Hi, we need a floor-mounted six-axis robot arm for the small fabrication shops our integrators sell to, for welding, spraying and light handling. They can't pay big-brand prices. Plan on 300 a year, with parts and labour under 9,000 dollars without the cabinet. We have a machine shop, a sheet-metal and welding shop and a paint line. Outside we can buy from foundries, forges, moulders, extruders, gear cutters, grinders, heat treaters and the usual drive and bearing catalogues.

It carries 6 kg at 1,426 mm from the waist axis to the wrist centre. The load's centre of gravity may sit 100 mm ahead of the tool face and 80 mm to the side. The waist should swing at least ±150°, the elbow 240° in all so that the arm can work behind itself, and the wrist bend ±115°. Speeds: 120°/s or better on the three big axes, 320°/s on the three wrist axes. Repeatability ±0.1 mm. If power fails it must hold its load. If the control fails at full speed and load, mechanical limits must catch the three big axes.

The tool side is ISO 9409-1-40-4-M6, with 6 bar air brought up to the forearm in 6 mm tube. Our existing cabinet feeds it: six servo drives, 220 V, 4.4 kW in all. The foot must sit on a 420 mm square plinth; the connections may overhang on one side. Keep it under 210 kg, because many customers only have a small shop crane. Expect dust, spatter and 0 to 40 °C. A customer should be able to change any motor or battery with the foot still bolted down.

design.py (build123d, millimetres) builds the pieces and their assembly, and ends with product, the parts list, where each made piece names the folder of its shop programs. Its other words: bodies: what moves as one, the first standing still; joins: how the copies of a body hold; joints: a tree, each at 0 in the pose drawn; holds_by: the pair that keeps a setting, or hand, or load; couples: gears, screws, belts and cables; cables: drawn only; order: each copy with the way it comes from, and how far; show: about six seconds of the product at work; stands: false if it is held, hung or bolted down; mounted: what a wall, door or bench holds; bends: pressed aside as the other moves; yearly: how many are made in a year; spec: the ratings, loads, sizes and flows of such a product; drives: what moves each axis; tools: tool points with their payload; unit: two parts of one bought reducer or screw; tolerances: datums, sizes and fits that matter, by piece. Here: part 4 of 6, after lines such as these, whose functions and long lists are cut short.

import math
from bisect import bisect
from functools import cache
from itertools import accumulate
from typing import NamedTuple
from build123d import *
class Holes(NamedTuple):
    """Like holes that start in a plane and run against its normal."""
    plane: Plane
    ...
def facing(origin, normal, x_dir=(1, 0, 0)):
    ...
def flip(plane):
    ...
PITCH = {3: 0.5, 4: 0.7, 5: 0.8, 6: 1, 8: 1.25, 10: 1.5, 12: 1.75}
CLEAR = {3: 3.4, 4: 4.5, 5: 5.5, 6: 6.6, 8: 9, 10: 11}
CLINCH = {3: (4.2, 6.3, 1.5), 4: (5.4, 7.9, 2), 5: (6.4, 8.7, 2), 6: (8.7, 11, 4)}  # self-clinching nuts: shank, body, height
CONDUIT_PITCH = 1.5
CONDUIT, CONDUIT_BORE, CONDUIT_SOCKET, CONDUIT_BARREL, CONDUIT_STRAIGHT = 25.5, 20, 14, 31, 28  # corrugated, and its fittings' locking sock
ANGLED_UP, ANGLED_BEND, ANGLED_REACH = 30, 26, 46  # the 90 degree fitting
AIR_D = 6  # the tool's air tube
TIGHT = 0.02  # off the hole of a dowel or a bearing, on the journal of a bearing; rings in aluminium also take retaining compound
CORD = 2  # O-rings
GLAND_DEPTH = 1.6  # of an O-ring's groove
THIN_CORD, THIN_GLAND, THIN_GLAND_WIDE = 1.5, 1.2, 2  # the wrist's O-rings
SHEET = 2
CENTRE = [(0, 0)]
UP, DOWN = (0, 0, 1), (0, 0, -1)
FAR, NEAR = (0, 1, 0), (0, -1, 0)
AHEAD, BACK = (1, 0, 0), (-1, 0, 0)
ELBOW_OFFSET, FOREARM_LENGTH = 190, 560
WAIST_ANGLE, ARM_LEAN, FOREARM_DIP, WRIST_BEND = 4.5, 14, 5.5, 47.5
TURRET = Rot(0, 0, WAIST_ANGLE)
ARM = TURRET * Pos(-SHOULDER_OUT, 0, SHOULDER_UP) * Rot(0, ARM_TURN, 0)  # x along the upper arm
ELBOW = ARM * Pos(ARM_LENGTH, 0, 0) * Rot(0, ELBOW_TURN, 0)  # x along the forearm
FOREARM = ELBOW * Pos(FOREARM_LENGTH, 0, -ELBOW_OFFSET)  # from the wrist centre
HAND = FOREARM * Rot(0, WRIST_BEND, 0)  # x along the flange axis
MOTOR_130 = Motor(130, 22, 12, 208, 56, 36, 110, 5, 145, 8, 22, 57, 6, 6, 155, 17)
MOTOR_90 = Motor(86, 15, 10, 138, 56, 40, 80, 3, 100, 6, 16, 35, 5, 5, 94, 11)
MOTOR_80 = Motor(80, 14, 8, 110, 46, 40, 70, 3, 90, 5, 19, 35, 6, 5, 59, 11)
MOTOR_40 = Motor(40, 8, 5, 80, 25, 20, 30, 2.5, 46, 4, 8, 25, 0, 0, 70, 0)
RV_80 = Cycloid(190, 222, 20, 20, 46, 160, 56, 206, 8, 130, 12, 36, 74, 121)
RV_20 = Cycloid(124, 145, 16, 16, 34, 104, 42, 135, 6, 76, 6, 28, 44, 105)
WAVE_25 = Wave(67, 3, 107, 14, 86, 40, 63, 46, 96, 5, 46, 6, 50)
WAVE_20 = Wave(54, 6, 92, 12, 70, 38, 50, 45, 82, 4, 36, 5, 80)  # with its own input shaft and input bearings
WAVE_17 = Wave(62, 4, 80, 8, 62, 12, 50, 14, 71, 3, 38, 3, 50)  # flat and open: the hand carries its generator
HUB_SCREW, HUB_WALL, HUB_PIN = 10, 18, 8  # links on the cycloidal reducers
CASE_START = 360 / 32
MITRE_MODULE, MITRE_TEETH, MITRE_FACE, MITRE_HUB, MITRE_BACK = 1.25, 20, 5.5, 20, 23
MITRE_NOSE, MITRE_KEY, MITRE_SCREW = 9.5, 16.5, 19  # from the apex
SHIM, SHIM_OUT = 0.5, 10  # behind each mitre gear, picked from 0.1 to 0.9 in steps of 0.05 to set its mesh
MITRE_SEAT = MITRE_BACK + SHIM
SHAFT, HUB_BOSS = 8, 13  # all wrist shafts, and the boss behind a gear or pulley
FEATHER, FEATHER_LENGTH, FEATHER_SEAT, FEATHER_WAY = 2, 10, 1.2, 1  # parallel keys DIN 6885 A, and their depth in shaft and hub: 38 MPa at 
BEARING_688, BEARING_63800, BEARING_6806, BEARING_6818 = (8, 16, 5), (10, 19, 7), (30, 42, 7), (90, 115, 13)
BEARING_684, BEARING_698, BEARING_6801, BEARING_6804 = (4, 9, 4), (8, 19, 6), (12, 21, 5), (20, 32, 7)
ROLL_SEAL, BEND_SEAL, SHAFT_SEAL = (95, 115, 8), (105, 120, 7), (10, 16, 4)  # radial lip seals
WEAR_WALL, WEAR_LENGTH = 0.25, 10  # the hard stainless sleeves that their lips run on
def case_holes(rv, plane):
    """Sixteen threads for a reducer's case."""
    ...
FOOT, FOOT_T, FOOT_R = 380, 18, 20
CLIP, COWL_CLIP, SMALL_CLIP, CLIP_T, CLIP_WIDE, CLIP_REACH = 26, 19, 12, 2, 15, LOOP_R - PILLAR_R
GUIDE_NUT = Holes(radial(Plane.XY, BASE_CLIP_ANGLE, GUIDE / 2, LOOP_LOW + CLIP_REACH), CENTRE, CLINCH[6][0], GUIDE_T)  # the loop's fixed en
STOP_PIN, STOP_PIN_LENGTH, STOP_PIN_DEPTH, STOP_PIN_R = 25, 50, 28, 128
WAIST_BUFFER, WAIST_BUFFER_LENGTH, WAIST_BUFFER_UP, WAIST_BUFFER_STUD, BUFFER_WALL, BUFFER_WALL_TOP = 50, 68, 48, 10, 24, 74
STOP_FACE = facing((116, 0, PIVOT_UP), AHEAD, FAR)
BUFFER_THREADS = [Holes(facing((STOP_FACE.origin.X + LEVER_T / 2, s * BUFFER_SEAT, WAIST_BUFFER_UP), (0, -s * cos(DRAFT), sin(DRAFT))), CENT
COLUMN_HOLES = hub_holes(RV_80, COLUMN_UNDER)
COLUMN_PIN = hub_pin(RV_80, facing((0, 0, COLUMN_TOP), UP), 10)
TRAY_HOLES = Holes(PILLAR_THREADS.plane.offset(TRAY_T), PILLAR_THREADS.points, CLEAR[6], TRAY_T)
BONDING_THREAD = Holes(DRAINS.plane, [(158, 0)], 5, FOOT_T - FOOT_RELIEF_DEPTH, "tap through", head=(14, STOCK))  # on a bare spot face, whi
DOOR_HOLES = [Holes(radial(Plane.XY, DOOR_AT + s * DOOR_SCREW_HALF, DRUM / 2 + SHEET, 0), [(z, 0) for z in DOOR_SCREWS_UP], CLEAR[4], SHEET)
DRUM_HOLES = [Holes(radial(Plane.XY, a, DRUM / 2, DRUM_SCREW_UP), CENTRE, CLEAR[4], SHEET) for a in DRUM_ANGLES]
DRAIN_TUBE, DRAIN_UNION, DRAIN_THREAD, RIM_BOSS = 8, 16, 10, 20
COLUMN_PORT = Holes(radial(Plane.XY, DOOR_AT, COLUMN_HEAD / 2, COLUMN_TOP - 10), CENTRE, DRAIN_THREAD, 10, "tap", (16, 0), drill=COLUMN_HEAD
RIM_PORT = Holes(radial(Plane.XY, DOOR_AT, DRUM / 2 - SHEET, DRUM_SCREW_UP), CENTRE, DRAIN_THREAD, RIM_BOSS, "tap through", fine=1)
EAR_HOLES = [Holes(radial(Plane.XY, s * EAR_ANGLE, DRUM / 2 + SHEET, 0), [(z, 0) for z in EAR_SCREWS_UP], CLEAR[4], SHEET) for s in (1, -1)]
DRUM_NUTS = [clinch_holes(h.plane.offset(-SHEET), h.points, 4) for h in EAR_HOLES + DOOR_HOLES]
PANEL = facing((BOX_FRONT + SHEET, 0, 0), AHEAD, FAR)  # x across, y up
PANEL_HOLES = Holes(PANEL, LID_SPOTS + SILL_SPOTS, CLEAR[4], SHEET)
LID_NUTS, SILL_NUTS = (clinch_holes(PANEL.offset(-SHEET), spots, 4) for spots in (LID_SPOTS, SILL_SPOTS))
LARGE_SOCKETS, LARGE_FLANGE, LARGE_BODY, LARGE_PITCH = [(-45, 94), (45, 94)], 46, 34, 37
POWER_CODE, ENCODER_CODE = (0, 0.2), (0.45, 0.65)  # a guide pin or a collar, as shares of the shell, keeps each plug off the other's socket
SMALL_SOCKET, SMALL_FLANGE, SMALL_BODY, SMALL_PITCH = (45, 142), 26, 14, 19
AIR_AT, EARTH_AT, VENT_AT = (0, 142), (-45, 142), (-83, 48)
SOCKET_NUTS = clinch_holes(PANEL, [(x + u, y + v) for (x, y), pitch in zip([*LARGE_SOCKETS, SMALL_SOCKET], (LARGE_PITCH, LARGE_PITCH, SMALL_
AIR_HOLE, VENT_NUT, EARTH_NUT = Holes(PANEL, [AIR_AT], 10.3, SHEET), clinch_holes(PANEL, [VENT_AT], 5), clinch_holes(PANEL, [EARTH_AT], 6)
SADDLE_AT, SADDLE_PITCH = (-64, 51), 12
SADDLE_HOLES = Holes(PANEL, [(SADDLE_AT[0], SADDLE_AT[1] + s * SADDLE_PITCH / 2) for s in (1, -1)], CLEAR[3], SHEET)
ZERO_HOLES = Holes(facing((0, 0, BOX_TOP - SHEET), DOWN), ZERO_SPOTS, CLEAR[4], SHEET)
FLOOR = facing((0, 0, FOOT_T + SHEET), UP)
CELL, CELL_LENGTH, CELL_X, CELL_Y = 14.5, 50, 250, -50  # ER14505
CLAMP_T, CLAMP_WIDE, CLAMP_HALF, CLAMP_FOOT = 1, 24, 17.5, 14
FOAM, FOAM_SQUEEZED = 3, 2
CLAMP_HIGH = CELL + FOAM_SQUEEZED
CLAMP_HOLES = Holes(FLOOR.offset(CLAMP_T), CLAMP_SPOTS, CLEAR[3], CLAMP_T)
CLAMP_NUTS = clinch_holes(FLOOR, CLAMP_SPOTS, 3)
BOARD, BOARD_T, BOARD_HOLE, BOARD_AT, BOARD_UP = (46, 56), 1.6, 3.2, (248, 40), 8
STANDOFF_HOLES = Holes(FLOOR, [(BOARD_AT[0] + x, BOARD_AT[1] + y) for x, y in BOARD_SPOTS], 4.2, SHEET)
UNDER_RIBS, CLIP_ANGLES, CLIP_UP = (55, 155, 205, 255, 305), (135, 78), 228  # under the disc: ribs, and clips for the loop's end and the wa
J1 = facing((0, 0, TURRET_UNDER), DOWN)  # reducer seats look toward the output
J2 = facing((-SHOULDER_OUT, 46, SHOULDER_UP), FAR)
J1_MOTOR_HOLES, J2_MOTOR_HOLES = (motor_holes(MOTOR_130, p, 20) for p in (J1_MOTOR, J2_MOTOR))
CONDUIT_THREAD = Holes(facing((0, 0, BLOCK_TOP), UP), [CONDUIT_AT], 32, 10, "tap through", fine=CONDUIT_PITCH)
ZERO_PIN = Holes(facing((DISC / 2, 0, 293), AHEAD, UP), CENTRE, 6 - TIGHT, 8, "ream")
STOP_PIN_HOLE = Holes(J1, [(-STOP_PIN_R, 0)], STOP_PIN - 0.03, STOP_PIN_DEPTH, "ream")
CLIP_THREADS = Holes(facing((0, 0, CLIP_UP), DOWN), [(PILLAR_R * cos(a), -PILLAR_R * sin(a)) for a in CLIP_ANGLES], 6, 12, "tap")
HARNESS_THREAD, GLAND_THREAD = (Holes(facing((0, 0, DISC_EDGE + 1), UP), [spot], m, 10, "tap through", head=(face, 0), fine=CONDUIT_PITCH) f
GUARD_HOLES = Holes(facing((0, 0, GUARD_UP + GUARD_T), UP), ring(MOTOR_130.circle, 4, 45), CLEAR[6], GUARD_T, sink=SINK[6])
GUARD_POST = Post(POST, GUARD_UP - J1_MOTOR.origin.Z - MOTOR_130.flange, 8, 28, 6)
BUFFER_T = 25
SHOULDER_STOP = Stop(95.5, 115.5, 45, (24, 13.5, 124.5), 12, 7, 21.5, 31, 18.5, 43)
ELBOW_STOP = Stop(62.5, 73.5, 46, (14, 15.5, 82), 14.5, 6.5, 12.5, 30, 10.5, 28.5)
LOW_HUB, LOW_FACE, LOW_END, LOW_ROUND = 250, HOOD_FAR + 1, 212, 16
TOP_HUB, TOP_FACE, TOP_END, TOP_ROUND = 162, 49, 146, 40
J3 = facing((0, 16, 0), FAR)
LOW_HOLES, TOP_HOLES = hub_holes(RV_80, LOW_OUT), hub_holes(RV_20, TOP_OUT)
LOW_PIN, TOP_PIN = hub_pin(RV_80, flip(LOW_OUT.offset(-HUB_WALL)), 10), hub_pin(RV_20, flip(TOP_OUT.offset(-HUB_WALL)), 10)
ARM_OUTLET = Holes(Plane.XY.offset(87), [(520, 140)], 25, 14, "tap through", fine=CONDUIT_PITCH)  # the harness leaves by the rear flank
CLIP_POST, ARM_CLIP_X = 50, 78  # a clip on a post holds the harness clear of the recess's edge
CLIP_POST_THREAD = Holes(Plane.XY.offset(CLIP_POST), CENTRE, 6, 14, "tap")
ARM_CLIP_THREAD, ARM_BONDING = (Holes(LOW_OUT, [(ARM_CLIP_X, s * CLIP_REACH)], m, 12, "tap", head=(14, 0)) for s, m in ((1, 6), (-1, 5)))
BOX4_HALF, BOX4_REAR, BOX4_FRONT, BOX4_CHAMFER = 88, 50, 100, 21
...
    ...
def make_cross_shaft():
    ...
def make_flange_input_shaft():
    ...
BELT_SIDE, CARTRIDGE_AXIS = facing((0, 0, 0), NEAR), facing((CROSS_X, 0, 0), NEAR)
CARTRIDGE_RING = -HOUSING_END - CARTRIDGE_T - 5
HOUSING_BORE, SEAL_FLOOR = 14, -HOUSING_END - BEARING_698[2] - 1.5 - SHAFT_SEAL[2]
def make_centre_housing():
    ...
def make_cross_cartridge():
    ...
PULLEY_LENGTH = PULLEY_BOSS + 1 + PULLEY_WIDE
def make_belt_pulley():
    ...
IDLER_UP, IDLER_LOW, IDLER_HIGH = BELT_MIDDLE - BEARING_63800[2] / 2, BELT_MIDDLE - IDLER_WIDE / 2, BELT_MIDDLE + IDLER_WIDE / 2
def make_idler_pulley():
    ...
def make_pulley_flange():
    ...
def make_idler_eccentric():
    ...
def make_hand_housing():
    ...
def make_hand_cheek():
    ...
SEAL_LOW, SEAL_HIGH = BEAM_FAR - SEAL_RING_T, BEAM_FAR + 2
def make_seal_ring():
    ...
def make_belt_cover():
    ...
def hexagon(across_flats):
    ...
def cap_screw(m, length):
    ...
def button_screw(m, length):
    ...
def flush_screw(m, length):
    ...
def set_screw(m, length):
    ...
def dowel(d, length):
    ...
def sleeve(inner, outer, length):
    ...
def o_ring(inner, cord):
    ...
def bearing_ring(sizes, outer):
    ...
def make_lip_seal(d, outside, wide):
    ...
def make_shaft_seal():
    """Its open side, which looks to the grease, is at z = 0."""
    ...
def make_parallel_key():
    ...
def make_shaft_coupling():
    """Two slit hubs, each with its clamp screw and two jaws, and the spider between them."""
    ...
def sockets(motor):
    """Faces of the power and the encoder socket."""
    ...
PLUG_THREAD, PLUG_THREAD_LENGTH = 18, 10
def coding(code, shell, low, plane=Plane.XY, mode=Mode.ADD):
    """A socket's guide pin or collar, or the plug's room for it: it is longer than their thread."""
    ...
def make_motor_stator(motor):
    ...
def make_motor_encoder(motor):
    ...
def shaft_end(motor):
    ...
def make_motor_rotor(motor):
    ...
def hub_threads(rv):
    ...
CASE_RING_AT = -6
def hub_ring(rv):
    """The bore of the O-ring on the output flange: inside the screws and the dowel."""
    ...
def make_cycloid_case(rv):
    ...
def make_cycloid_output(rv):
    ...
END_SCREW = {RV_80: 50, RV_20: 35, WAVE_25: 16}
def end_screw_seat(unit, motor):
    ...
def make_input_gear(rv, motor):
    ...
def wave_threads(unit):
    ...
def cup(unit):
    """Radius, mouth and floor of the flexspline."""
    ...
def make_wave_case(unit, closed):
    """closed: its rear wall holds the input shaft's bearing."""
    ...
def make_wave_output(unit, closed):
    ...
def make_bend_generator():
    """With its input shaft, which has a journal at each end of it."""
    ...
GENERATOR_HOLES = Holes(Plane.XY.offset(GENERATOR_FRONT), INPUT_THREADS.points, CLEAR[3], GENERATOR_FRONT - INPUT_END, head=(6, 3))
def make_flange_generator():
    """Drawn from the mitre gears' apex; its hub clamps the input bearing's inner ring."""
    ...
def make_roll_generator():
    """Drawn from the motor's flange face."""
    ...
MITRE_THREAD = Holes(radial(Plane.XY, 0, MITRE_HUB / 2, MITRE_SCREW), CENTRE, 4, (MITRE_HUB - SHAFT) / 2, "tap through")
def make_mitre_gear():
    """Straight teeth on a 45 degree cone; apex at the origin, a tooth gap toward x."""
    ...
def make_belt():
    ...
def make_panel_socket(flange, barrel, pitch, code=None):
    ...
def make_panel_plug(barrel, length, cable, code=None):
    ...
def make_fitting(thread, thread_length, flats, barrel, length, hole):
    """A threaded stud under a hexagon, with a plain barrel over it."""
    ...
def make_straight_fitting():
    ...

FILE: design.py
def make_angled_fitting():
    """Up from its thread, then toward x; the stud turns by itself, and locks the bend as it is tightened."""
    rise, mouth = ANGLED_UP - ANGLED_BEND, facing((0, 0, ANGLED_UP), AHEAD, FAR)
    with BuildPart() as part:
        disc(25, -10, 0, bore=CONDUIT_BORE)
        prism(hexagon(30), Plane.XY, 0, rise)
        disc(CONDUIT_BORE, 0, rise, mode=SUB)
        with BuildSketch(Plane.XY.offset(rise)):
            Circle(CONDUIT / 2)
            Circle(CONDUIT_BORE / 2, mode=SUB)
        revolve(axis=Axis((ANGLED_BEND, 0, rise), FAR), revolution_arc=90)
        disc(CONDUIT_BARREL, ANGLED_BEND, ANGLED_REACH, mouth, bore=CONDUIT_BORE)
        disc(CONDUIT, ANGLED_REACH - CONDUIT_SOCKET, ANGLED_REACH, mouth, SUB)
    return part.part


BULKHEAD_LENGTH = 26


def make_bulkhead_fitting():
    with BuildPart() as part:
        add(make_fitting(25, BRACKET_T + 5, 29, 33, BULKHEAD_LENGTH, CONDUIT_BORE))
        disc(25, BULKHEAD_LENGTH - 13, BULKHEAD_LENGTH, mode=SUB)
    return part.part


GLAND_LENGTH, GLAND_HOLES = 24, ((3, 6.5), (-4, 4.5))  # each hole's place along x, and its size


def make_cable_gland():
    with BuildPart() as part:
        add(make_fitting(GLAND_THREAD.d, 9, 24, 22, GLAND_LENGTH, 0))
        for x, d in GLAND_HOLES:
            disc(d, -9, GLAND_LENGTH, facing((x, 0, 0), UP), SUB)
    return part.part


def make_lock_nut(m, flats, high=5):
    with BuildPart() as part:
        prism(hexagon(flats), Plane.XY, 0, high)
        disc(m, 0, high, mode=SUB)
    return part.part


@cache
def clinch_nut(m):
    shank, d, high = CLINCH[m]
    with BuildPart() as part:
        turn([(m / 2, -0.9), (shank / 2, -0.9), (shank / 2, 0), (d / 2, 0), (d / 2, high), (m / 2, high)])
    return part.part


def make_cell_pad():
    with BuildPart() as part:
        prism(oblong(-CLAMP_WIDE / 2, CLAMP_WIDE / 2, 2.5 - CLAMP_HALF, CLAMP_HALF - 2.5), Plane.XY, -FOAM, 0)
    return part.part

def make_cable_clip(d):
    """From its screw hole; the loop lies toward x."""
    eye = facing((CLIP_REACH, 0, d / 2 + CLIP_T), FAR)
    with BuildPart() as part:
        prism(oblong(-CLIP_WIDE / 2, CLIP_REACH, -CLIP_WIDE / 2, CLIP_WIDE / 2), Plane.XY, 0, CLIP_T)
        disc(d + 2 * CLIP_T - 0.2, -CLIP_WIDE / 2, CLIP_WIDE / 2, eye, bore=d - 0.2)
        disc(CLEAR[6], 0, CLIP_T, mode=SUB)
    return part.part


class Connector(NamedTuple):
    """A latched two-row plug on a wrist motor's lead; each has its own count of poles or pitch, so that none fits another's socket."""
    poles: int
    pitch: float
    thick: float
    x: float  # its place in the lead box
    rating: str

    @property
    def wide(self):
        return self.poles / 2 * self.pitch + 1


LEAD_BOX, LEAD_BOX_T = (30, 13, 3), 3  # the roll's coiled leads end in it, and part into power and encoder sockets
LEAD_BOX_HOLES = Holes(Plane.XY.offset(LEAD_BOX_T), WINDOW_THREADS.points, CLEAR[4], LEAD_BOX_T)
CONNECTORS = {"Bend power": Connector(6, 4.2, 9.6, 7, "600 V 9 A"), "Bend encoder": Connector(8, 3, 7, 21, "250 V 5 A"),
              "Flange power": Connector(8, 4.2, 9.6, -7, "600 V 9 A"), "Flange encoder": Connector(10, 3, 7, -21, "250 V 5 A")}
LEAD_PLUG_IN, LEAD_PLUG_OUT, LATCH_WIDE, LATCH_OUT, LATCH_AT, BARB = 10, 9, 4, 2, 6, 0.5


def make_lead_box():
    with BuildPart() as part:
        prism(centred(TUBE_FLAT_HALF - 1, 15, 5), Plane.XY, 0, LEAD_BOX_T)
        prism(centred(*LEAD_BOX), Plane.XY, LEAD_BOX_T, 15)
        for plug in CONNECTORS.values():
            mouth, latch, half = facing((plug.x, 0, 0), UP), plug.thick / 2 + LATCH_OUT + 0.05, LATCH_WIDE / 2 + 0.2
            prism(centred(plug.thick / 2 + 0.05, plug.wide / 2 + 0.05), mouth, 0, LEAD_PLUG_IN, SUB)
            prism(oblong(0, latch, -half, half), mouth, 0, LATCH_AT, SUB)
            prism(oblong(0, latch + BARB, -half, half), mouth, LATCH_AT, LEAD_PLUG_IN, SUB)
        drill(LEAD_BOX_HOLES, above=0.5)
    return part.part


def make_lead_plug(plug):
    """z into its socket, the latch toward x."""
    side, latch, tip = plug.thick / 2, plug.thick / 2 + LATCH_OUT, LATCH_AT + 3
    with BuildPart() as part:
        prism(centred(side, plug.wide / 2, 0.5), Plane.XY, -LEAD_PLUG_OUT, LEAD_PLUG_IN)
        prism([(side, -LEAD_PLUG_OUT), (latch, -LEAD_PLUG_OUT), (latch, LATCH_AT), (latch + BARB, LATCH_AT), (latch - 0.3, tip), (side + 1, tip), (side + 1, 2 - LEAD_PLUG_OUT), (side, 2 - LEAD_PLUG_OUT)],
              SIDE, -LATCH_WIDE / 2, LATCH_WIDE / 2)
    return part.part


HYBRID, HYBRID_NECK, HYBRID_PLUG, HYBRID_END = 23, 12, 28, 80  # M23 hybrid connectors, from the plate's face


def make_hybrid_socket(code):
    with BuildPart() as part:
        add(make_fitting(PLATE_SOCKETS.d, 10, 24, HYBRID - 2, HYBRID_NECK + 4, 0))
        disc(HYBRID, HYBRID_NECK, HYBRID_NECK + PLUG_THREAD_LENGTH)
        coding(code, HYBRID, HYBRID_NECK + PLUG_THREAD_LENGTH)
    return part.part


def make_hybrid_plug(code):
    r, floor = HYBRID_PLUG / 2, HYBRID_NECK + PLUG_THREAD_LENGTH
    with BuildPart() as part:
        turn([(HYBRID / 2, HYBRID_NECK), (r, HYBRID_NECK, -0.5), (r, floor + 12, -1), (r - 1.5, floor + 12), (r - 1.5, HYBRID_END - 14), (r - 4, HYBRID_END - 10), (r - 4, HYBRID_END, -2),
              (0, HYBRID_END), (0, floor), (HYBRID / 2, floor)])
        coding(code, HYBRID, floor, mode=SUB)
    return part.part


UNION, UNION_OFFSET, UNION_FOOT, UNION_HIGH = 12, 11, 4, 28


def make_air_union():
    """From its screw hole: one leg stands up, the other lies toward x."""
    inlet, outlet = facing((UNION_OFFSET, 0, 0), UP), facing((UNION_OFFSET, 0, UNION / 2), AHEAD, FAR)
    with BuildPart() as part:
        prism(oblong(-UNION / 2, UNION_OFFSET + UNION / 2, -UNION / 2, UNION / 2, 3), Plane.XY, 0, UNION_FOOT)
        disc(UNION - 0.4, 0, UNION_HIGH, inlet)
        disc(UNION - 1, 0, UNION_HIGH - UNION / 2, outlet)
        disc(4, UNION / 2 - 2.2, UNION_HIGH, inlet, SUB)
        disc(3.8, 0, UNION_HIGH, outlet, SUB)
        drill(Holes(Plane.XY.offset(UNION_FOOT), CENTRE, CLEAR[4], UNION_FOOT), Holes(inlet.offset(UNION_HIGH), CENTRE, AIR_D, 14), Holes(outlet.offset(UNION_HIGH - UNION / 2), CENTRE, AIR_D, 14), above=0.5)
    return part.part


def make_drain_union():
    with BuildPart() as part:
        turn([(0, -8), (DRAIN_THREAD / 2, -8, -0.4), (DRAIN_THREAD / 2, 0), (6.5, 0), (6.5, DRAIN_UNION, -0.6), (DRAIN_TUBE / 2, DRAIN_UNION), (DRAIN_TUBE / 2, 2), (0, 2)])
        prism(hexagon(6), Plane.XY, -8, 2, SUB)
    return part.part


def make_waist_buffer():
    with BuildPart() as part:
        turn([(0, -20), (WAIST_BUFFER_STUD / 2, -20, -1), (WAIST_BUFFER_STUD / 2, 0), (WAIST_BUFFER / 2, 0), (WAIST_BUFFER / 2, WAIST_BUFFER_LENGTH, -1), (0, WAIST_BUFFER_LENGTH)])
    return part.part


def make_clip_post():
    with BuildPart() as part:
        prism(hexagon(10), Plane.XY, 0, CLIP_POST)
        turn([(0, -10), (3, -10, -0.6), (3, 0), (0, 0)])
        drill(CLIP_POST_THREAD)
    return part.part


def make_earth_stud():
    with BuildPart() as part:
        turn([(0, -25), (3, -25, -0.6), (3, 0), (0, 0)])
        prism(hexagon(10), Plane.XY, 0, 4)
    return part.part


SADDLE_NUTS = Holes(Plane.XY, [(0, s * SADDLE_PITCH / 2) for s in (1, -1)], 3, 8, "tap through")


def make_lead_saddle():
    with BuildPart() as part:
        prism(oblong(-4, 4, -10, 10, 2), Plane.XY, -8, 0)
        drill(SADDLE_NUTS, Holes(facing((4, 0, -4), AHEAD, FAR), CENTRE, 4, 8))
    return part.part


# ---------------------------------------------------------------- where each copy sits
LINKS = {"base": Location(), "turret": TURRET, "upper arm": ARM, "elbow housing": ELBOW, "forearm": FOREARM, "hand": HAND, "tool flange": HAND,
         "waist rotor": TURRET, "shoulder rotor": TURRET, "elbow rotor": ELBOW, "roll rotor": ELBOW, "bend rotor": FOREARM, "bend generator": FOREARM,
         "flange rotor": FOREARM, "centre shaft": HAND, "cross shaft": HAND, "flange generator": HAND, "idler": HAND, "stop lever": Location()}
TEAL, DARK, BLACK, STEEL, ALUMINIUM = "#16788c paint", "#33343d paint", "#141416 paint", "steel", "aluminium"
HERE = Location()


def at(plane, z=0, spin=0):
    return plane.location * Pos(0, 0, z) * Rot(0, 0, spin)


def on(link, *places):
    return [(link, LINKS[link] * place) for place in places]


def spot(plane, point, z=0):
    return plane.location * Pos(*point, z)


def threads(*patterns):
    return [{"male": False, "d": h.d, "pitch": h.pitch, "from": list(h.plane.from_local_coords((x, y, 0))), "to": list(h.plane.from_local_coords((x, y, -h.depth)))} for h in patterns for x, y in h.points]


def thread(d, pitch, start, end, plane=Plane.XY, male=True):
    return [{"male": male, "d": d, "pitch": pitch, "from": list(plane.from_local_coords((0, 0, start))), "to": list(plane.from_local_coords((0, 0, end)))}]


class Piece(NamedTuple):
    make: object
    sizes: tuple
    entry: dict
    copies: list


def made(make, material, finish, copies, **more):
    return Piece(make, (), {"folder": make.__name__.removeprefix("make_"), "material": material, "finish": finish, **more}, copies)


def bought(name, make, sizes, copies, **more):
    return Piece(make, sizes, {"bought": name, **more}, copies)


def caps(m, length, copies, **more):
    return bought(f"ISO4762 M{m}x{length}", cap_screw, (m, length), copies, **more)


def buttons(m, length, copies, **more):
    return bought(f"ISO7380 M{m}x{length}", button_screw, (m, length), copies, **more)


def nuts(m, *patterns, proud=0):
    """Pressed in from behind the sheet."""
    return bought(f"CLINCH M{m}", clinch_nut, (m,), on("base", *[p * Rot(180, 0, 0) for holes in patterns for p in holes.places(-holes.depth - proud)]))


def o_rings(inner, copies, cord=CORD):
    return bought(f"ORING {inner}x{cord}", o_ring, (inner, cord), copies, material="rubber NBR")


def bearing(title, name, sizes, grams, outer, inner):
    return {f"{title} outer ring": bought(name, bearing_ring, (sizes, True), outer, finish=STEEL, grams=0.6 * grams),
            f"{title} inner ring": bought(name, bearing_ring, (sizes, False), inner, finish=STEEL, grams=0.4 * grams)}


def sealed(title, sizes, seal, track):
    """A lip seal, and the sleeve that it runs on."""
    d, outside, wide = sizes
    return {f"{title} lip seal": bought(f"radial shaft lip seal {d}x{outside}x{wide} NBR", make_lip_seal, sizes, seal, material="rubber NBR", finish="black rubber", grams=35),
            f"{title} wear sleeve": bought(f"hardened and ground stainless wear sleeve for a {d} mm shaft, {WEAR_LENGTH} wide", sleeve, (d - 2 * TIGHT, d + 2 * WEAR_WALL, WEAR_LENGTH), track,
                                           material="stainless steel 420", finish=STEEL, grams=7)}


def servo(title, name, motor, grams, mounts):
    """Stator, encoder and rotor of each (link, rotor's body, stator's place, rotor's place)."""
    plugs = [thread(PLUG_THREAD, 1, 0, PLUG_THREAD_LENGTH, plane) * bool(motor.ribs) for plane in sockets(motor)]
    fixed = [copy for link, _, place, _ in mounts for copy in on(link, place)]
    return {f"{title} motor": bought(name, make_motor_stator, (motor,), fixed, finish=BLACK, grams=0.73 * grams, threads=plugs[0]),
            f"{title} encoder": bought(name, make_motor_encoder, (motor,), fixed, finish="#3d3e46 paint", grams=0.05 * grams, threads=plugs[1]),
            f"{title} rotor": bought(name, make_motor_rotor, (motor,), [copy for _, rotor, _, place in mounts for copy in on(rotor, place)], finish=STEEL, grams=0.22 * grams,
                                     threads=threads(shaft_end(motor)) if motor.key else [])}


def under_case_screws(rv, plane, stop=None):
    """The sixteen places, less the two that a stop block takes."""
    places = case_holes(rv, plane).places(rv.flange_t)
    return [p for k, p in enumerate(places) if not stop or abs(CASE_START * (2 * k + 1) - stop.at) > 2 * CASE_START]


def buffer_places(stop, axis, face, angles):
    """On the groove's floor; the first lies the other way up."""
    floor = face + stop.groove_deep
    return on("upper arm", at(axis, floor, angles[0]) * Rot(180, 0, 0), at(axis, floor - BUFFER_T, angles[1]))


def wave_case_places(unit, holes):
    return holes.places(unit.flange_t)


# Motors, z along the shaft; the sockets look to x.
M1, M2, M3, M4 = at(J1, -RV_80.gap), at(J2, -RV_80.gap, 90), at(J3, -RV_20.gap, -90), at(J4, BOX4_REAR - PLATE_T, 180)
M5, M6 = at(flip(J5_MOTOR), 0, 90), at(flip(J6_MOTOR))
# Mitre gears, from their apex, z toward the hub; x looks at the mate.
HALF_TOOTH = 180 / MITRE_TEETH
BEND_PINION = at(facing((0, SHAFT_Y, 0), BACK, FAR))
BEND_WHEEL = at(facing((0, SHAFT_Y, 0), FAR, BACK), 0, HALF_TOOTH)
FLANGE_PINION = at(facing((0, -SHAFT_Y, 0), BACK, NEAR), 0, (HALF_TOOTH + WRIST_BEND) % (2 * HALF_TOOTH))
CENTRE_WHEEL = at(facing((0, -SHAFT_Y, 0), NEAR, BACK))
CROSS_PINION = at(facing((CROSS_X, 0, 0), NEAR))
FLANGE_WHEEL = at(INPUT_AXIS, 0, HALF_TOOTH)
MITRES = {"bend rotor": BEND_PINION, "flange rotor": FLANGE_PINION, "bend generator": BEND_WHEEL, "centre shaft": CENTRE_WHEEL, "cross shaft": CROSS_PINION, "flange generator": FLANGE_WHEEL}
COUPLINGS = {body: MITRES[body] * Pos(0, 0, -motor.origin.X - COUPLING_AT) for body, motor in (("bend rotor", J5_MOTOR), ("flange rotor", J6_MOTOR))}
PULLEYS = {"centre shaft": CENTRE_WHEEL * Pos(0, 0, -HOUSING_END - SHAFT_Y), "cross shaft": CROSS_PINION * Pos(0, 0, -HOUSING_END)}
CARRIED = {"bend rotor": "forearm", "flange rotor": "forearm", "centre shaft": "forearm", "cross shaft": "hand"}  # the link that each sealed shaft turns in
SMALL_BEARINGS = [copy for body in CARRIED for copy in on(body, MITRES[body] * Pos(0, 0, MITRE_SEAT if body in PULLEYS else PINION_BEARING))]
PULLEY_BEARINGS = [copy for body, place in PULLEYS.items() for copy in on(body, place * Pos(0, 0, -BEARING_698[2]))]
SHAFT_SEALS = on("forearm", *[at(seat.plane, -SHAFT_SEAL[2]) for seat in RETAINER_SEATS], at(BELT_SIDE, SEAL_FLOOR)) + on("hand", at(CARTRIDGE_AXIS, SEAL_FLOOR))
SHAFT_KEYS = [copy for hubs, z in ((MITRES, MITRE_KEY), (PULLEYS, PULLEY_KEY)) for body, place in hubs.items() for copy in on(body, place * at(key_floor(z)))]
TUBE_AT = at(AXIS4, TUBE_START - FOREARM_LENGTH)
WAIST_OUTPUT, LOW_OUTPUT, TOP_OUTPUT = at(J1), at(LOW_AXIS, J2.origin.Y), at(TOP_AXIS, J3.origin.Y)
STOP_2, STOP_3 = at(J2, RV_80.flange_t, SHOULDER_STOP.at), at(J3, RV_20.flange_t, ELBOW_STOP.at)
IDLER = IDLER_THREAD.places()[0] * Rot(0, 0, -90) * Pos(0, THROW)
BASE_CLIP, ARM_CLIP = GUIDE_NUT.places()[0] * Rot(0, 0, 180), ARM_CLIP_THREAD.places(CLIP_POST)[0] * Rot(0, 0, -90)
TURRET_CLIP, WAIST_CLIP = (place * Rot(0, 0, -a) for place, a in zip(CLIP_THREADS.places(), CLIP_ANGLES))
BRACKET_MOUTH = facing((0, BRACKET_Y + BRACKET_T + BULKHEAD_LENGTH, BRACKET_EYE_UP), FAR, UP)
BONDING = on("base", *BONDING_THREAD.places()) + on("upper arm", *ARM_BONDING.places())
LEAD_BOX_AT, UNION_AT = TUBE_AT * at(TUBE_WINDOW), AIR_OUTLET_THREAD.places()[0] * Rot(0, 0, 90)
# The plugs of the four open motors, power first: which way each is turned on its socket.
PLUGS = [(link, place * at(plane, 0, spin)) for link, place, motor, spins in (("turret", M1, MOTOR_130, (0, -32)), ("turret", M2, MOTOR_130, (-45, -45)), ("elbow housing", M3, MOTOR_90, (90, 90)), ("elbow housing", M4, MOTOR_80, (135, 135)))
         for plane, spin in zip(sockets(motor), spins)]

NAME_130 = "AC servo motor 130 frame 220 V 1.5 kW 6 N m 2500 rpm (3000 at most) with 24 V brake 8 N m and 17-bit multi-turn absolute encoder"
NAME_90 = "AC servo motor 90 frame 220 V 750 W 2.4 N m 3000 rpm with 24 V brake 3.2 N m and 17-bit multi-turn absolute encoder"
NAME_80 = "AC servo motor 80 frame 220 V 400 W 1.27 N m 3000 rpm (4500 at most) with 24 V brake 1.5 N m and 17-bit multi-turn absolute encoder"
NAME_40 = "AC servo motor 40 frame 220 V 100 W 0.32 N m 3000 rpm (6000 at most) with 24 V brake 0.35 N m and 17-bit multi-turn absolute encoder"
NAME_RV_80, NAME_RV_20 = "cycloidal reducer RV-80E ratio 121 with main bearings and input gear", "cycloidal reducer RV-20E ratio 105 with main bearings and input gear"
NAME_25, NAME_20, NAME_17 = (f"strain wave reducer size {size} ratio {unit.ratio}{kind} crossed roller bearing" for size, unit, kind in (
    (25, WAVE_25, " with"), (20, WAVE_20, " with input shaft on two ball bearings, and"), (17, WAVE_17, ", flat type, with")))
PANEL_PLUGS = [("Power", "coded by a guide pin, 500 V, 6 crimp contacts for 25 A, 18 for 10 A and a leading earth", POWER_CODE, LARGE_SOCKETS[0], 100, 14),
               ("Encoder", "coded by a collar, 60 V, 26 crimp contacts for 3 A", ENCODER_CODE, LARGE_SOCKETS[1], 85, 13)]
HYBRID_POLES = "4 power contacts for 630 V 30 A with a leading earth, and 8 signal contacts for 50 V 3.6 A"
HYBRIDS = list(zip(("Flange", "Bend"), ("a collar", "a guide pin"), (ENCODER_CODE, POWER_CODE), PLATE_SOCKETS.places()))
ALLOY_STEEL = "alloy steel 42CrMo4"
A356, BAR, C45, DC01 = "aluminium A356", "aluminium 6061-T6", "steel C45", "steel DC01"

PIECES = {
    # base
    "Base": made(make_base, "cast iron", TEAL, on("base", HERE)),
    "Drum cover": made(make_drum_cover, DC01, DARK, on("base", HERE)),
    "Far drum cover": made(make_far_drum_cover, DC01, DARK, on("base", HERE)),
    "Drum screw": buttons(4, 10, on("base", *[h.places()[0] for h in DRUM_HOLES]), finish=DARK),
    "Drum nut": nuts(4, *DRUM_NUTS, proud=0.02),
    "Drum door": made(make_drum_door, DC01, DARK, on("base", HERE)),
    "Door screw": buttons(4, 6, on("base", *[p for h in DOOR_HOLES for p in h.places()]), finish=DARK),
    "Waist stop lever": made(make_waist_stop_lever, C45, "blackened steel", on("stop lever", HERE)),
    "Waist stop pivot": made(make_waist_stop_pivot, ALLOY_STEEL, "blackened steel", on("base", at(STOP_FACE))),
    "Waist buffer": bought("polyurethane buffer 50x68, 95 Shore A, with bonded steel end plates and an M10 stud", make_waist_buffer, (), on("base", *[h.places()[0] for h in BUFFER_THREADS]),
                           material="TPU", finish="#d9a520 rubber", grams=240, threads=thread(WAIST_BUFFER_STUD, PITCH[WAIST_BUFFER_STUD], 0, -20)),
    "Cable tray": made(make_cable_tray, DC01, DARK, on("base", HERE)),
    "Cable guide": made(make_cable_guide, DC01, DARK, on("base", HERE)),
    "Guide nut": nuts(6, GUIDE_NUT, proud=0.07),
    "Tray screw": buttons(6, 10, on("base", *TRAY_HOLES.places())),
    "Drain union": bought("straight push-in fitting M10x1 for 8 mm tube, with inside hexagon", make_drain_union, (), on("base", *COLUMN_PORT.places(), RIM_PORT.places(-RIM_BOSS)[0] * Rot(180, 0, 0)),
                          finish="chrome", grams=10, threads=thread(DRAIN_THREAD, 1, 0, -8)),
    "Drain plug": bought("socket pipe plug DIN 906 M10x1", set_screw, (DRAIN_THREAD, 8), on("base", *RIM_PORT.places()), finish="zinc steel", grams=3, threads=thread(DRAIN_THREAD, 1, 0, -8)),
    "Loop clip": bought("rubber-lined P-clip DIN 3016 26x15", make_cable_clip, (CLIP,), on("base", BASE_CLIP) + on("turret", TURRET_CLIP) + on("upper arm", ARM_CLIP), finish="zinc steel", grams=18),
    "Waist cable clip": bought("rubber-lined P-clip DIN 3016 12x15", make_cable_clip, (SMALL_CLIP,), on("turret", WAIST_CLIP), finish="zinc steel", grams=11),
    "Cowl clip": bought("rubber-lined P-clip DIN 3016 19x15", make_cable_clip, (COWL_CLIP,), on("elbow housing", *COWL_CLIP_THREAD.places()), finish="zinc steel", grams=14),
    "Clip screw": buttons(6, 12, [(link, place * Pos(0, 0, CLIP_T)) for link, place in on("base", BASE_CLIP) + on("turret", TURRET_CLIP, WAIST_CLIP) + on("upper arm", ARM_CLIP)
                                  + on("elbow housing", *COWL_CLIP_THREAD.places())]),
    "Bonding washer": bought("serrated lock washer DIN 6798 A 5.3", sleeve, (5.3, 10, 1), BONDING, finish="zinc steel", grams=0.3),
    "Bonding screw": caps(5, 8, [(link, place * Pos(0, 0, 1)) for link, place in BONDING]),
    "Connector box": made(make_connector_box, DC01, TEAL, on("base", HERE)),
    "Box floor": made(make_box_floor, DC01, TEAL, on("base", HERE)),
    "Box nut": nuts(4, LID_NUTS, SILL_NUTS),
    "Box screw": buttons(4, 6, on("base", *[p for h in EAR_HOLES for p in h.places()]), finish=DARK),
    "Connector panel": made(make_connector_panel, DC01, TEAL, on("base", HERE)),
    "Panel screw": buttons(4, 6, on("base", *PANEL_HOLES.places()), finish=TEAL),
    "Zero block": made(make_zero_block, BAR, TEAL, on("base", HERE)),
    "Zero block screw": buttons(4, 8, on("base", *ZERO_HOLES.places())),
    **{f"{title} socket": bought(f"round flange socket, 34 mm shell, {kind}", make_panel_socket, (LARGE_FLANGE, LARGE_BODY, LARGE_PITCH, code), on("base", spot(PANEL, place)),
                                 finish="chrome", grams=90, threads=thread(LARGE_BODY, 1.5, 3, 12)) for title, kind, code, place, _, _ in PANEL_PLUGS},
    **{f"{title} plug": bought(f"round cable plug, 34 mm shell, {kind}, for {cable} mm cable", make_panel_plug, (LARGE_BODY, length, cable, code), on("base", spot(PANEL, place)),
                               finish="chrome", grams=1.6 * length, threads=thread(LARGE_BODY, 1.5, 3, 12, male=False)) for title, kind, code, place, length, cable in PANEL_PLUGS},
    "Brake socket": bought("round flange socket, 14 mm shell, 7 pins, keyed, 5 A", make_panel_socket, (SMALL_FLANGE, SMALL_BODY, SMALL_PITCH), on("base", spot(PANEL, SMALL_SOCKET)),
                           finish="chrome", grams=20, threads=thread(SMALL_BODY, 1, 3, 12)),
    "Brake plug": bought("round cable plug, 14 mm shell, 7 pins, keyed, 5 A", make_panel_plug, (SMALL_BODY, 54, 7), on("base", spot(PANEL, SMALL_SOCKET)), finish="chrome", grams=30, threads=thread(SMALL_BODY, 1, 3, 12, male=False)),
    "Socket nut": nuts(3, SOCKET_NUTS),
    "Socket screw": buttons(3, 8, on("base", *SOCKET_NUTS.places(3)), finish="zinc steel"),
    "Tool air inlet": bought("push-in bulkhead fitting M10x1 for 6 mm tube", make_fitting, (10, 8, 14, 11, 13, 6), on("base", spot(PANEL, AIR_AT)), finish="chrome", grams=12, threads=thread(10, 1, 0, -8)),
    "Air fitting nut": bought("ISO4035 M10x1", make_lock_nut, (10, 16), on("base", spot(PANEL, AIR_AT, -SHEET) * Rot(180, 0, 0))),
    "Breather nut": nuts(5, VENT_NUT),
    "Earth nut": nuts(6, EARTH_NUT),
    "Breather": bought("sintered breather M5", make_fitting, (5, 4, 8, 6, 7, 2), on("base", spot(PANEL, VENT_AT)), finish="chrome", grams=3, threads=thread(5, 0.8, 0, -4)),
    "Earth stud": bought("ISO4017 M6x25", make_earth_stud, (), on("base", spot(PANEL, EARTH_AT, -SHEET - CLINCH[6][2]) * Rot(180, 0, 0)), finish="brass", material="brass"),
    "Lead saddle": bought("cable saddle with two M3 inserts", make_lead_saddle, (), on("base", spot(PANEL, SADDLE_AT, -SHEET)), finish="black plastic", grams=2, threads=threads(SADDLE_NUTS)),
    "Saddle screw": buttons(3, 8, on("base", *SADDLE_HOLES.places()), finish=TEAL),
    "Backup cell": bought("lithium thionyl chloride primary cell ER14505 3.6 V 2.4 Ah with lead and plug", dowel, (CELL, CELL_LENGTH),
                          on("base", *[at(facing((CELL_X + CELL_LENGTH / 2, CELL_Y + s * (CELL / 2 + 0.8), FLOOR.origin.Z + CELL / 2), BACK, FAR)) for s in (1, -1)]), finish="#1c63b7 plastic", grams=19),
    "Cell clamp": made(make_cell_clamp, DC01, "zinc steel", on("base", HERE)),
    "Cell pad": bought("self-adhesive foam pad 24x30x3", make_cell_pad, (), on("base", spot(FLOOR, (CELL_X, CELL_Y), CLAMP_HIGH)), material="foam", finish="black rubber"),
    "Clamp nut": nuts(3, CLAMP_NUTS),
    "Clamp screw": buttons(3, 5, on("base", *CLAMP_HOLES.places())),
    "Battery board": made(make_battery_board, "FR4", "green", on("base", Pos(*BOARD_AT, FOOT_T + BOARD_UP))),
    "Standoff": bought("STANDOFF M3x8", sleeve, (3, 4.2, BOARD_UP), on("base", *STANDOFF_HOLES.places(-SHEET))),
    "Board screw": buttons(3, 6, on("base", *STANDOFF_HOLES.places(BOARD_UP + BOARD_T - SHEET))),
    # waist and shoulder
    "Turret": made(make_turret, "ductile iron", TEAL, on("turret", HERE)),
    **servo("Main", NAME_130, MOTOR_130, 9600, [("turret", "waist rotor", M1, M1), ("turret", "shoulder rotor", M2, M2)]),
    "Main reducer case": bought(NAME_RV_80, make_cycloid_case, (RV_80,), on("turret", at(J1), at(J2)), finish=STEEL, grams=5000),
    "Main reducer output": bought(NAME_RV_80, make_cycloid_output, (RV_80,), on("base", WAIST_OUTPUT) + on("upper arm", LOW_OUTPUT), finish=STEEL, grams=7500, threads=threads(hub_threads(RV_80))),
    "Main input gear": bought(NAME_RV_80, make_input_gear, (RV_80, MOTOR_130), on("waist rotor", M1) + on("shoulder rotor", M2), finish=STEEL, grams=600),
    "Main gear screw": caps(6, END_SCREW[RV_80], on("waist rotor", M1 * Pos(0, 0, end_screw_seat(RV_80, MOTOR_130))) + on("shoulder rotor", M2 * Pos(0, 0, end_screw_seat(RV_80, MOTOR_130)))),
    "Main motor O-ring": o_rings(MOTOR_130.pilot, on("turret", *[m * Pos(0, 0, GLAND_DEPTH / 2) for m in (M1, M2)])),
    "Main case O-ring": o_rings(RV_80.case - 4, on("turret", at(J1, CASE_RING_AT), at(J2, CASE_RING_AT))),
    "Main output O-ring": o_rings(hub_ring(RV_80), [(link, LINKS[link] * p * Pos(0, 0, RV_80.length - GLAND_DEPTH / 2)) for link, p in (("base", WAIST_OUTPUT), ("upper arm", LOW_OUTPUT))]),
    "Waist case screw": caps(8, 35, on("turret", *under_case_screws(RV_80, J1))),

    "Waist output screw": caps(HUB_SCREW, 35, on("base", *COLUMN_HOLES.places())),
    "Output dowel": bought("ISO2338 8x16", dowel, (HUB_PIN, 16), on("base", *COLUMN_PIN.places(-8)) + on("upper arm", *LOW_PIN.places(-8), *TOP_PIN.places(-8))),
    "Waist stop pin": bought("hardened dowel pin ISO 8734 25x50", dowel, (STOP_PIN, STOP_PIN_LENGTH), on("turret", *STOP_PIN_HOLE.places(-STOP_PIN_DEPTH)), material="hardened steel", finish=STEEL, grams=190),
    "Guard post": made(make_guard_post, "free-cutting steel 11SMnPb30", "zinc steel", on("turret", *J1_MOTOR_HOLES.places(MOTOR_130.flange)), threads=thread(8, 1.25, -2.5, -GUARD_POST.stud_length)),
    "Guard plate": made(make_guard_plate, "mild steel S235", "#474854 paint", on("turret", HERE)),
    "Guard screw": bought("ISO10642 M6x16", flush_screw, (6, 16), on("turret", *GUARD_HOLES.places()), finish="zinc steel"),
    "Turret conduit fitting": bought("conduit fitting M32x1.5", make_fitting, (32, 10, 36, 37, 27, 27), on("turret", *CONDUIT_THREAD.places()), finish="zinc steel", grams=70, threads=thread(32, CONDUIT_PITCH, 0, -10)),
    # The harness's own end pieces
    "Angled conduit fitting": bought("90 degree swivel fitting M25x1.5 with a locking socket for corrugated conduit", make_angled_fitting, (),
                                     on("turret", HARNESS_THREAD.places()[0] * Rot(0, 0, 90)) + on("elbow housing", at(BRACKET_MOUTH)), finish="black plastic", grams=40, threads=thread(25, CONDUIT_PITCH, 0, -10)),
    "Shoulder cable gland": bought("cable gland M20x1.5 with a two-hole insert", make_cable_gland, (), on("turret", *GLAND_THREAD.places()), finish="black plastic", grams=12, threads=thread(20, CONDUIT_PITCH, 0, -9)),
    "Zero pin": bought("ISO2338 6x12", dowel, (6, 12), on("turret", *ZERO_PIN.places(-7.5))),
    "Shoulder case screw": caps(8, 35, on("turret", *under_case_screws(RV_80, J2, SHOULDER_STOP))),
    "Shoulder stop": made(make_shoulder_stop, ALLOY_STEEL, "blackened steel", on("turret", STOP_2)),
    "Shoulder stop screw": caps(8, 50, on("turret", *[STOP_2 * p for p in stop_holes(SHOULDER_STOP, RV_80).places()])),
    "Shoulder buffer": made(make_shoulder_buffer, "TPU", "#d9a520 rubber", buffer_places(SHOULDER_STOP, LOW_AXIS, LOW_FACE, LOW_BUFFERS)),
    "Shoulder motor screw": caps(8, 25, on("turret", *J2_MOTOR_HOLES.places(MOTOR_130.flange))),
    "Upper arm": made(make_upper_arm, "ductile iron", TEAL, on("upper arm", HERE)),
    "Arm conduit fitting": bought("straight swivel fitting M25x1.5 with a locking socket for corrugated conduit", make_straight_fitting, (), on("upper arm", *ARM_OUTLET.places()),
                                  finish="black plastic", grams=25, threads=thread(25, CONDUIT_PITCH, 0, -10)),
    "Clip post": bought("hexagon spacer M6x50, male and female", make_clip_post, (), on("upper arm", *ARM_CLIP_THREAD.places()), finish="zinc steel", grams=32, threads=thread(6, 1, 0, -10) + threads(CLIP_POST_THREAD)),
    "Shoulder output screw": caps(HUB_SCREW, 35, on("upper arm", *LOW_HOLES.places())),
    # elbow
    "Elbow housing": made(make_elbow_housing, A356, TEAL, on("elbow housing", HERE)),
    **servo("Elbow", NAME_90, MOTOR_90, 3900, [("elbow housing", "elbow rotor", M3, M3)]),
    "Elbow reducer case": bought(NAME_RV_20, make_cycloid_case, (RV_20,), on("elbow housing", at(J3)), finish=STEEL, grams=1600),
    "Elbow reducer output": bought(NAME_RV_20, make_cycloid_output, (RV_20,), on("upper arm", TOP_OUTPUT), finish=STEEL, grams=2850, threads=threads(hub_threads(RV_20))),
    "Elbow input gear": bought(NAME_RV_20, make_input_gear, (RV_20, MOTOR_90), on("elbow rotor", M3), finish=STEEL, grams=250),
    "Elbow gear screw": caps(5, END_SCREW[RV_20], on("elbow rotor", M3 * Pos(0, 0, end_screw_seat(RV_20, MOTOR_90)))),
    "Elbow motor O-ring": o_rings(MOTOR_90.pilot, on("elbow housing", M3 * Pos(0, 0, GLAND_DEPTH / 2))),
    "Elbow case O-ring": o_rings(RV_20.case - 4, on("elbow housing", at(J3, CASE_RING_AT))),
    "Elbow output O-ring": o_rings(hub_ring(RV_20), on("upper arm", TOP_OUTPUT * Pos(0, 0, RV_20.length - GLAND_DEPTH / 2))),
    "Elbow case screw": caps(6, 30, on("elbow housing", *under_case_screws(RV_20, J3, ELBOW_STOP))),
    "Elbow stop": made(make_elbow_stop, ALLOY_STEEL, "blackened steel", on("elbow housing", STOP_3)),
    "Elbow stop screw": caps(6, 45, on("elbow housing", *[STOP_3 * p for p in stop_holes(ELBOW_STOP, RV_20).places()])),
    "Elbow buffer": made(make_elbow_buffer, "TPU", "#d9a520 rubber", buffer_places(ELBOW_STOP, TOP_AXIS, TOP_FACE, TOP_BUFFERS)),
    "Elbow output screw": caps(HUB_SCREW, 35, on("upper arm", *TOP_HOLES.places())),
    "Elbow motor screw": caps(6, 20, on("elbow housing", *J3_MOTOR_HOLES.places(MOTOR_90.flange))),
    "Conduit bracket": made(make_conduit_bracket, BAR, "#3d3e4a paint", on("elbow housing", HERE)),
    "Bracket screw": bought("ISO10642 M4x16", flush_screw, (4, 16), on("elbow housing", *BRACKET_HOLES.places())),
    "Elbow conduit fitting": bought("bulkhead adaptor M25x1.5, long male thread and female thread", make_bulkhead_fitting, (), on("elbow housing", at(BRACKET_MOUTH, -BULKHEAD_LENGTH)), finish="zinc steel", grams=60,
                                    threads=thread(25, CONDUIT_PITCH, 0, -BRACKET_T - 5) + thread(25, CONDUIT_PITCH, BULKHEAD_LENGTH - 13, BULKHEAD_LENGTH, male=False)),
    "Conduit nut": bought("lock nut M25x1.5", make_lock_nut, (25, 30), on("elbow housing", at(BRACKET_EYE.plane)), finish="zinc steel", grams=10, threads=thread(25, CONDUIT_PITCH, 0, 5, male=False)),
    # forearm roll
    "Roll motor plate": made(make_roll_motor_plate, BAR, "#3d3e4a paint", on("elbow housing", HERE)),
    "Plate screw": caps(6, 20, on("elbow housing", *PLATE_HOLES.places()), finish="blackened steel"),
    **servo("Roll", NAME_80, MOTOR_80, 2300, [("elbow housing", "roll rotor", M4, M4)]),
    "Roll motor screw": caps(5, 16, on("elbow housing", *J4_MOTOR_HOLES.places(MOTOR_80.flange)), finish="blackened steel"),
    "Roll reducer case": bought(NAME_25, make_wave_case, (WAVE_25, False), on("elbow housing", at(J4_SEAT)), finish=STEEL, grams=900),
    "Roll flexspline": bought(NAME_25, make_wave_output, (WAVE_25, False), on("forearm", TUBE_AT * Pos(0, 0, -WAVE_25.length)), finish=STEEL, grams=420, threads=threads(wave_threads(WAVE_25))),
    "Roll wave generator": bought(NAME_25, make_roll_generator, (), on("roll rotor", M4), finish=STEEL, grams=180),
    "Generator screw": caps(5, END_SCREW[WAVE_25], on("roll rotor", M4 * Pos(0, 0, end_screw_seat(WAVE_25, MOTOR_80)))),
    "Roll case screw": caps(5, 25, on("elbow housing", *wave_case_places(WAVE_25, J4_CASE))),
    "Roll motor O-ring": o_rings(MOTOR_80.pilot, on("elbow housing", M4 * Pos(0, 0, GLAND_DEPTH / 2))),
    "Roll case O-ring": o_rings(J4_GLAND[0], on("elbow housing", at(J4_SEAT, -GLAND_DEPTH / 2))),
    **{f"{title} lead socket": bought(f"M23 hybrid panel socket with M20x1.5 thread, coded by {how}, {HYBRID_POLES}", make_hybrid_socket, (code,), on("elbow housing", place), finish="chrome", grams=50,
                                      threads=thread(PLATE_SOCKETS.d, CONDUIT_PITCH, 0, -10) + thread(HYBRID, 1, HYBRID_NECK, HYBRID_NECK + PLUG_THREAD_LENGTH)) for title, how, code, place in HYBRIDS},
    **{f"{title} lead plug": bought(f"M23 hybrid cable plug, coded by {how}, {HYBRID_POLES}", make_hybrid_plug, (code,), on("elbow housing", place), finish="#3d3e4a paint", grams=110,
                                    threads=thread(HYBRID, 1, HYBRID_NECK, HYBRID_NECK + PLUG_THREAD_LENGTH, male=False)) for title, how, code, place in HYBRIDS},
    "Tool air outlet": bought("push-in elbow union for 6 mm tube, with fixing ear", make_air_union, (), on("elbow housing", UNION_AT), finish="black plastic", grams=8),
    "Air outlet screw": caps(4, 10, on("elbow housing", *AIR_OUTLET_THREAD.places(UNION_FOOT))),
    "Hatch cover": made(make_hatch_cover, "aluminium 5052-H32", TEAL, on("elbow housing", HERE)),
    "Hatch screw": buttons(4, 8, on("elbow housing", *HATCH_HOLES.places()), finish=TEAL),
    "Torque tube": made(make_torque_tube, A356, TEAL, on("forearm", TUBE_AT)),
    "Lead box": bought("flanged junction box with two power sockets for 600 V 9 A, two separate encoder sockets, and two coiled leads", make_lead_box, (), on("forearm", LEAD_BOX_AT),
                       material="PA6 V0", finish="black plastic", grams=40),
    **{f"{title} plug": bought(f"latched two-row crimp plug, {plug.poles} poles at {plug.pitch} mm, {plug.rating}", make_lead_plug, (plug,), on("forearm", LEAD_BOX_AT * Pos(plug.x, 0)),
                               material="PA6 V0", finish="white plastic", grams=3) for title, plug in CONNECTORS.items()},
    "Lead box screw": buttons(4, 8, on("forearm", *[LEAD_BOX_AT * p for p in LEAD_BOX_HOLES.places()])),
    "Ring dowel": bought("ISO2338 4x12", dowel, (4, 12), on("forearm", TUBE_AT * RING_PIN.places(-7)[0])),
    "Tube screw": caps(6, 20, on("forearm", *[TUBE_AT * p for p in TUBE_HOLES.places()])),
    **bearing("Mouth bearing", "ball bearing 6818-2RS 90x115x13", BEARING_6818, 280, on("elbow housing", at(J4, TUBE_START + TUBE_BEARING)), on("forearm", TUBE_AT * Pos(0, 0, TUBE_BEARING))),
    **sealed("Mouth", ROLL_SEAL, on("elbow housing", at(J4, CONE_END - ROLL_SEAL[2])), on("forearm", TUBE_AT * Pos(0, 0, TUBE_NECK))),
    # wrist
    "Wrist body": made(make_wrist_body, A356, TEAL, on("forearm", HERE)),
    "Ring screw": caps(4, 12, on("forearm", *[p * Rot(180, 0, 0) for p in RING_HOLES.places(-WRIST_FLANGE_T)]), finish=TEAL),
    "Motor mount": made(make_motor_mount, BAR, ALUMINIUM, on("forearm", HERE)),
    "Mount screw": caps(4, 16, on("forearm", *MOUNT_HOLES.places())),
    "Motor carrier": made(make_motor_carrier, BAR, ALUMINIUM, on("forearm", HERE)),
    "Carrier dowel": bought("ISO2338 4x12", dowel, (4, 12), on("forearm", *CARRIER_PINS.places(-6))),
    "Carrier screw": caps(5, 16, on("forearm", *[p * Rot(180, 0, 0) for p in CARRIER_HOLES.places(-MOUNT_T)])),
    **servo("Wrist", NAME_40, MOTOR_40, 650, [("forearm", "bend rotor", M5, BEND_PINION * Pos(0, 0, -J5_MOTOR.origin.X) * Rot(180, 0, 0)),
                                             ("forearm", "flange rotor", M6, FLANGE_PINION * Pos(0, 0, -J6_MOTOR.origin.X) * Rot(180, 0, 0))]),
    "Wrist motor screw": caps(4, 12, on("forearm", *J5_MOTOR_HOLES.places(MOTOR_40.flange), *J6_MOTOR_HOLES.places(MOTOR_40.flange))),
    "Shaft coupling": bought("backlash-free jaw coupling 16x20 with two clamp hubs, bores 8, spider of 64 Shore D, 2.4 N m", make_shaft_coupling, (), [copy for body, p in COUPLINGS.items() for copy in on(body, p)],
                             finish=ALUMINIUM, grams=8),
    "Bend drive shaft": made(make_bend_drive_shaft, C45, STEEL, on("bend rotor", BEND_PINION)),
    "Flange drive shaft": made(make_flange_drive_shaft, C45, STEEL, on("flange rotor", FLANGE_PINION)),
    "Mitre gear": bought("hardened steel mitre bevel gear module 1.25, 20 teeth, bore 8 with keyway", make_mitre_gear, (), [copy for body, p in MITRES.items() for copy in on(body, p)],
                         material="hardened steel", finish="blackened steel", grams=30, threads=threads(MITRE_THREAD)),
    "Gear shim": bought(f"shim ring {SHAFT}x{SHIM_OUT}x{SHIM}, from a set of 0.1 to 0.9", sleeve, (SHAFT, SHIM_OUT, SHIM), [copy for body, p in MITRES.items() for copy in on(body, p * Pos(0, 0, MITRE_BACK))],
                        finish=STEEL, grams=0.1),
    "Shaft key": bought(f"parallel key DIN 6885 A {FEATHER}x{FEATHER}x{FEATHER_LENGTH}", make_parallel_key, (), SHAFT_KEYS, material=C45, finish=STEEL, grams=0.3),
    "Gear set screw": bought("ISO4026 M4x5", set_screw, (4, 5), [copy for body, p in MITRES.items() for copy in on(body, p * at(key_floor(MITRE_SCREW), FEATHER + 5))]),
    **bearing("Shaft bearing", "ball bearing 688-2RS 8x16x5", BEARING_688, 4, [(CARRIED[body], p) for body, p in SMALL_BEARINGS], SMALL_BEARINGS),
    **bearing("Pulley bearing", "ball bearing 698-2RS 8x19x6", BEARING_698, 7, [(CARRIED[body], p) for body, p in PULLEY_BEARINGS], PULLEY_BEARINGS),
    "Shaft lip seal": bought("radial shaft lip seal 10x16x4 NBR", make_shaft_seal, (), SHAFT_SEALS, material="rubber NBR", finish="black rubber", grams=1.5),
    "Pinion O-ring": o_rings(BEARING_688[1], on("forearm", *[at(seat.plane, -PINION_GLAND[1] / 2) for seat in PINION_SEATS]), PINION_CORD),
    "Bearing retainer": made(make_bearing_retainer, BAR, ALUMINIUM, on("forearm", HERE)),
    "Retainer screw": bought("ISO10642 M4x12", flush_screw, (4, 12), on("forearm", *RETAINER_HOLES.places())),
    "Pinion spacer": made(make_pinion_spacer, C45, STEEL, on("bend rotor", BEND_PINION) + on("flange rotor", FLANGE_PINION)),
    "Bend reducer case": bought(NAME_20, make_wave_case, (WAVE_20, True), on("forearm", at(J5)), finish=STEEL, grams=600),
    "Bend flexspline": bought(NAME_20, make_wave_output, (WAVE_20, True), on("hand", at(J5)), finish=STEEL, grams=260, threads=threads(wave_threads(WAVE_20))),
    "Bend wave generator": bought(NAME_20, make_bend_generator, (), on("bend generator", BEND_WHEEL * Pos(0, 0, BEND_APEX)), finish=STEEL, grams=140),
    **bearing("Bend input bearing", NAME_20, BEARING_6801, 6, on("forearm", at(J5, -WAVE_20.pilot_length)), on("bend generator", at(J5, -WAVE_20.pilot_length))),
    **bearing("Bend pilot bearing", NAME_20, BEARING_688, 4, on("hand", at(J5, cup(WAVE_20)[2])), on("bend generator", at(J5, cup(WAVE_20)[2]))),
    "Bend case screw": caps(4, 20, on("forearm", *wave_case_places(WAVE_20, J5_CASE))),
    "Centre housing": made(make_centre_housing, BAR, TEAL, on("forearm", HERE)),
    "Housing O-ring": o_rings(HOUSING_PILOT, on("forearm", at(CROSS_SEAT.plane, -THIN_GLAND / 2)), THIN_CORD),
    "Housing screw": bought("ISO10642 M3x10", flush_screw, (3, 10), on("forearm", *HOUSING_HOLES.places()) + on("hand", *CARTRIDGE_HOLES.places())),
    "Centre shaft": made(make_centre_shaft, C45, STEEL, on("centre shaft", CENTRE_WHEEL)),
    **bearing("Pivot bearing", "ball bearing 6806-2RS 30x42x7", BEARING_6806, 26, on("hand", at(AXIS5, PIVOT_Y)), on("forearm", at(AXIS5, PIVOT_Y))),
    # hand
    "Hand housing": made(make_hand_housing, A356, TEAL, on("hand", HERE)),
    "Hand cheek": made(make_hand_cheek, A356, TEAL, on("hand", HERE)),
    "Seal ring": made(make_seal_ring, BAR, TEAL, on("hand", HERE)),
    **sealed("Bend", BEND_SEAL, on("hand", at(flip(AXIS5), -SEAL_LOW - BEND_SEAL[2])), on("forearm", at(AXIS5, TRACK_START))),
    "Seal ring screw": caps(3, 10, on("hand", *SEAL_HOLES.places()), finish=TEAL),
    "Bend output screw": caps(5, 20, on("hand", *DRUM5_HOLES.places())),
    "Cheek screw": caps(5, 16, on("hand", *TAIL_HOLES.places())),
    "Cheek dowel": bought("ISO2338 5x12", dowel, (5, 12), on("hand", *BEAM_PINS.places(-6))),
    "Cross cartridge": made(make_cross_cartridge, BAR, ALUMINIUM, on("hand", HERE)),
    "Cartridge O-ring": o_rings(CARTRIDGE - 3, on("hand", at(CARTRIDGE_AXIS, CARTRIDGE_RING)), THIN_CORD),
    "Cross shaft": made(make_cross_shaft, C45, STEEL, on("cross shaft", CROSS_PINION)),
    "Belt pulley": made(make_belt_pulley, BAR, ALUMINIUM, [copy for body, p in PULLEYS.items() for copy in on(body, p)]),
    "Pulley flange": made(make_pulley_flange, "stainless steel 304", STEEL, [copy for body, p in PULLEYS.items() for copy in on(body, p * Pos(0, 0, PULLEY_LENGTH))]),
    "Pulley screw": buttons(3, 6, [copy for body, p in PULLEYS.items() for copy in on(body, p * Pos(0, 0, PULLEY_LENGTH + 1))]),
    "Toothed belt": bought("toothed belt HTD 240-5M-9, 5 mm pitch", make_belt, (), on("hand", at(BELT_SIDE, -PULLEY_END - 0.25 - BELT_WIDE)), material="rubber CR", finish="black rubber", grams=8),
    "Idler eccentric": made(make_idler_eccentric, "free-cutting steel 11SMnPb30", "blackened steel", on("hand", IDLER)),
    **bearing("Idler", "ball bearing 63800-2RS 10x19x7", BEARING_63800, 8, on("idler", IDLER * Pos(0, 0, IDLER_UP)), on("hand", IDLER * Pos(0, 0, IDLER_UP))),
    "Idler pulley": made(make_idler_pulley, BAR, ALUMINIUM, on("idler", IDLER)),
    "Idler screw": bought("ISO10642 M4x25", flush_screw, (4, 25), on("hand", *IDLER_THREAD.places(ECCENTRIC_LENGTH))),
    "Belt cover": made(make_belt_cover, BAR, TEAL, on("hand", HERE)),
    "Cover screw": caps(3, 20, on("hand", *COVER_HOLES.places()), finish=TEAL),
    "Flange reducer case": bought(NAME_17, make_wave_case, (WAVE_17, False), on("hand", at(J6)), finish=STEEL, grams=290),
    "Flange flexspline": bought(NAME_17, make_wave_output, (WAVE_17, False), on("tool flange", at(J6)), finish=STEEL, grams=130, threads=threads(wave_threads(WAVE_17))),
    "Flange wave generator": bought(NAME_17, make_flange_generator, (), on("flange generator", FLANGE_WHEEL), finish=STEEL, grams=70),
    "Flange generator screw": caps(3, 8, on("flange generator", *[FLANGE_WHEEL * p for p in GENERATOR_HOLES.places()])),

    "Flange input shaft": made(make_flange_input_shaft, C45, STEEL, on("flange generator", FLANGE_WHEEL)),
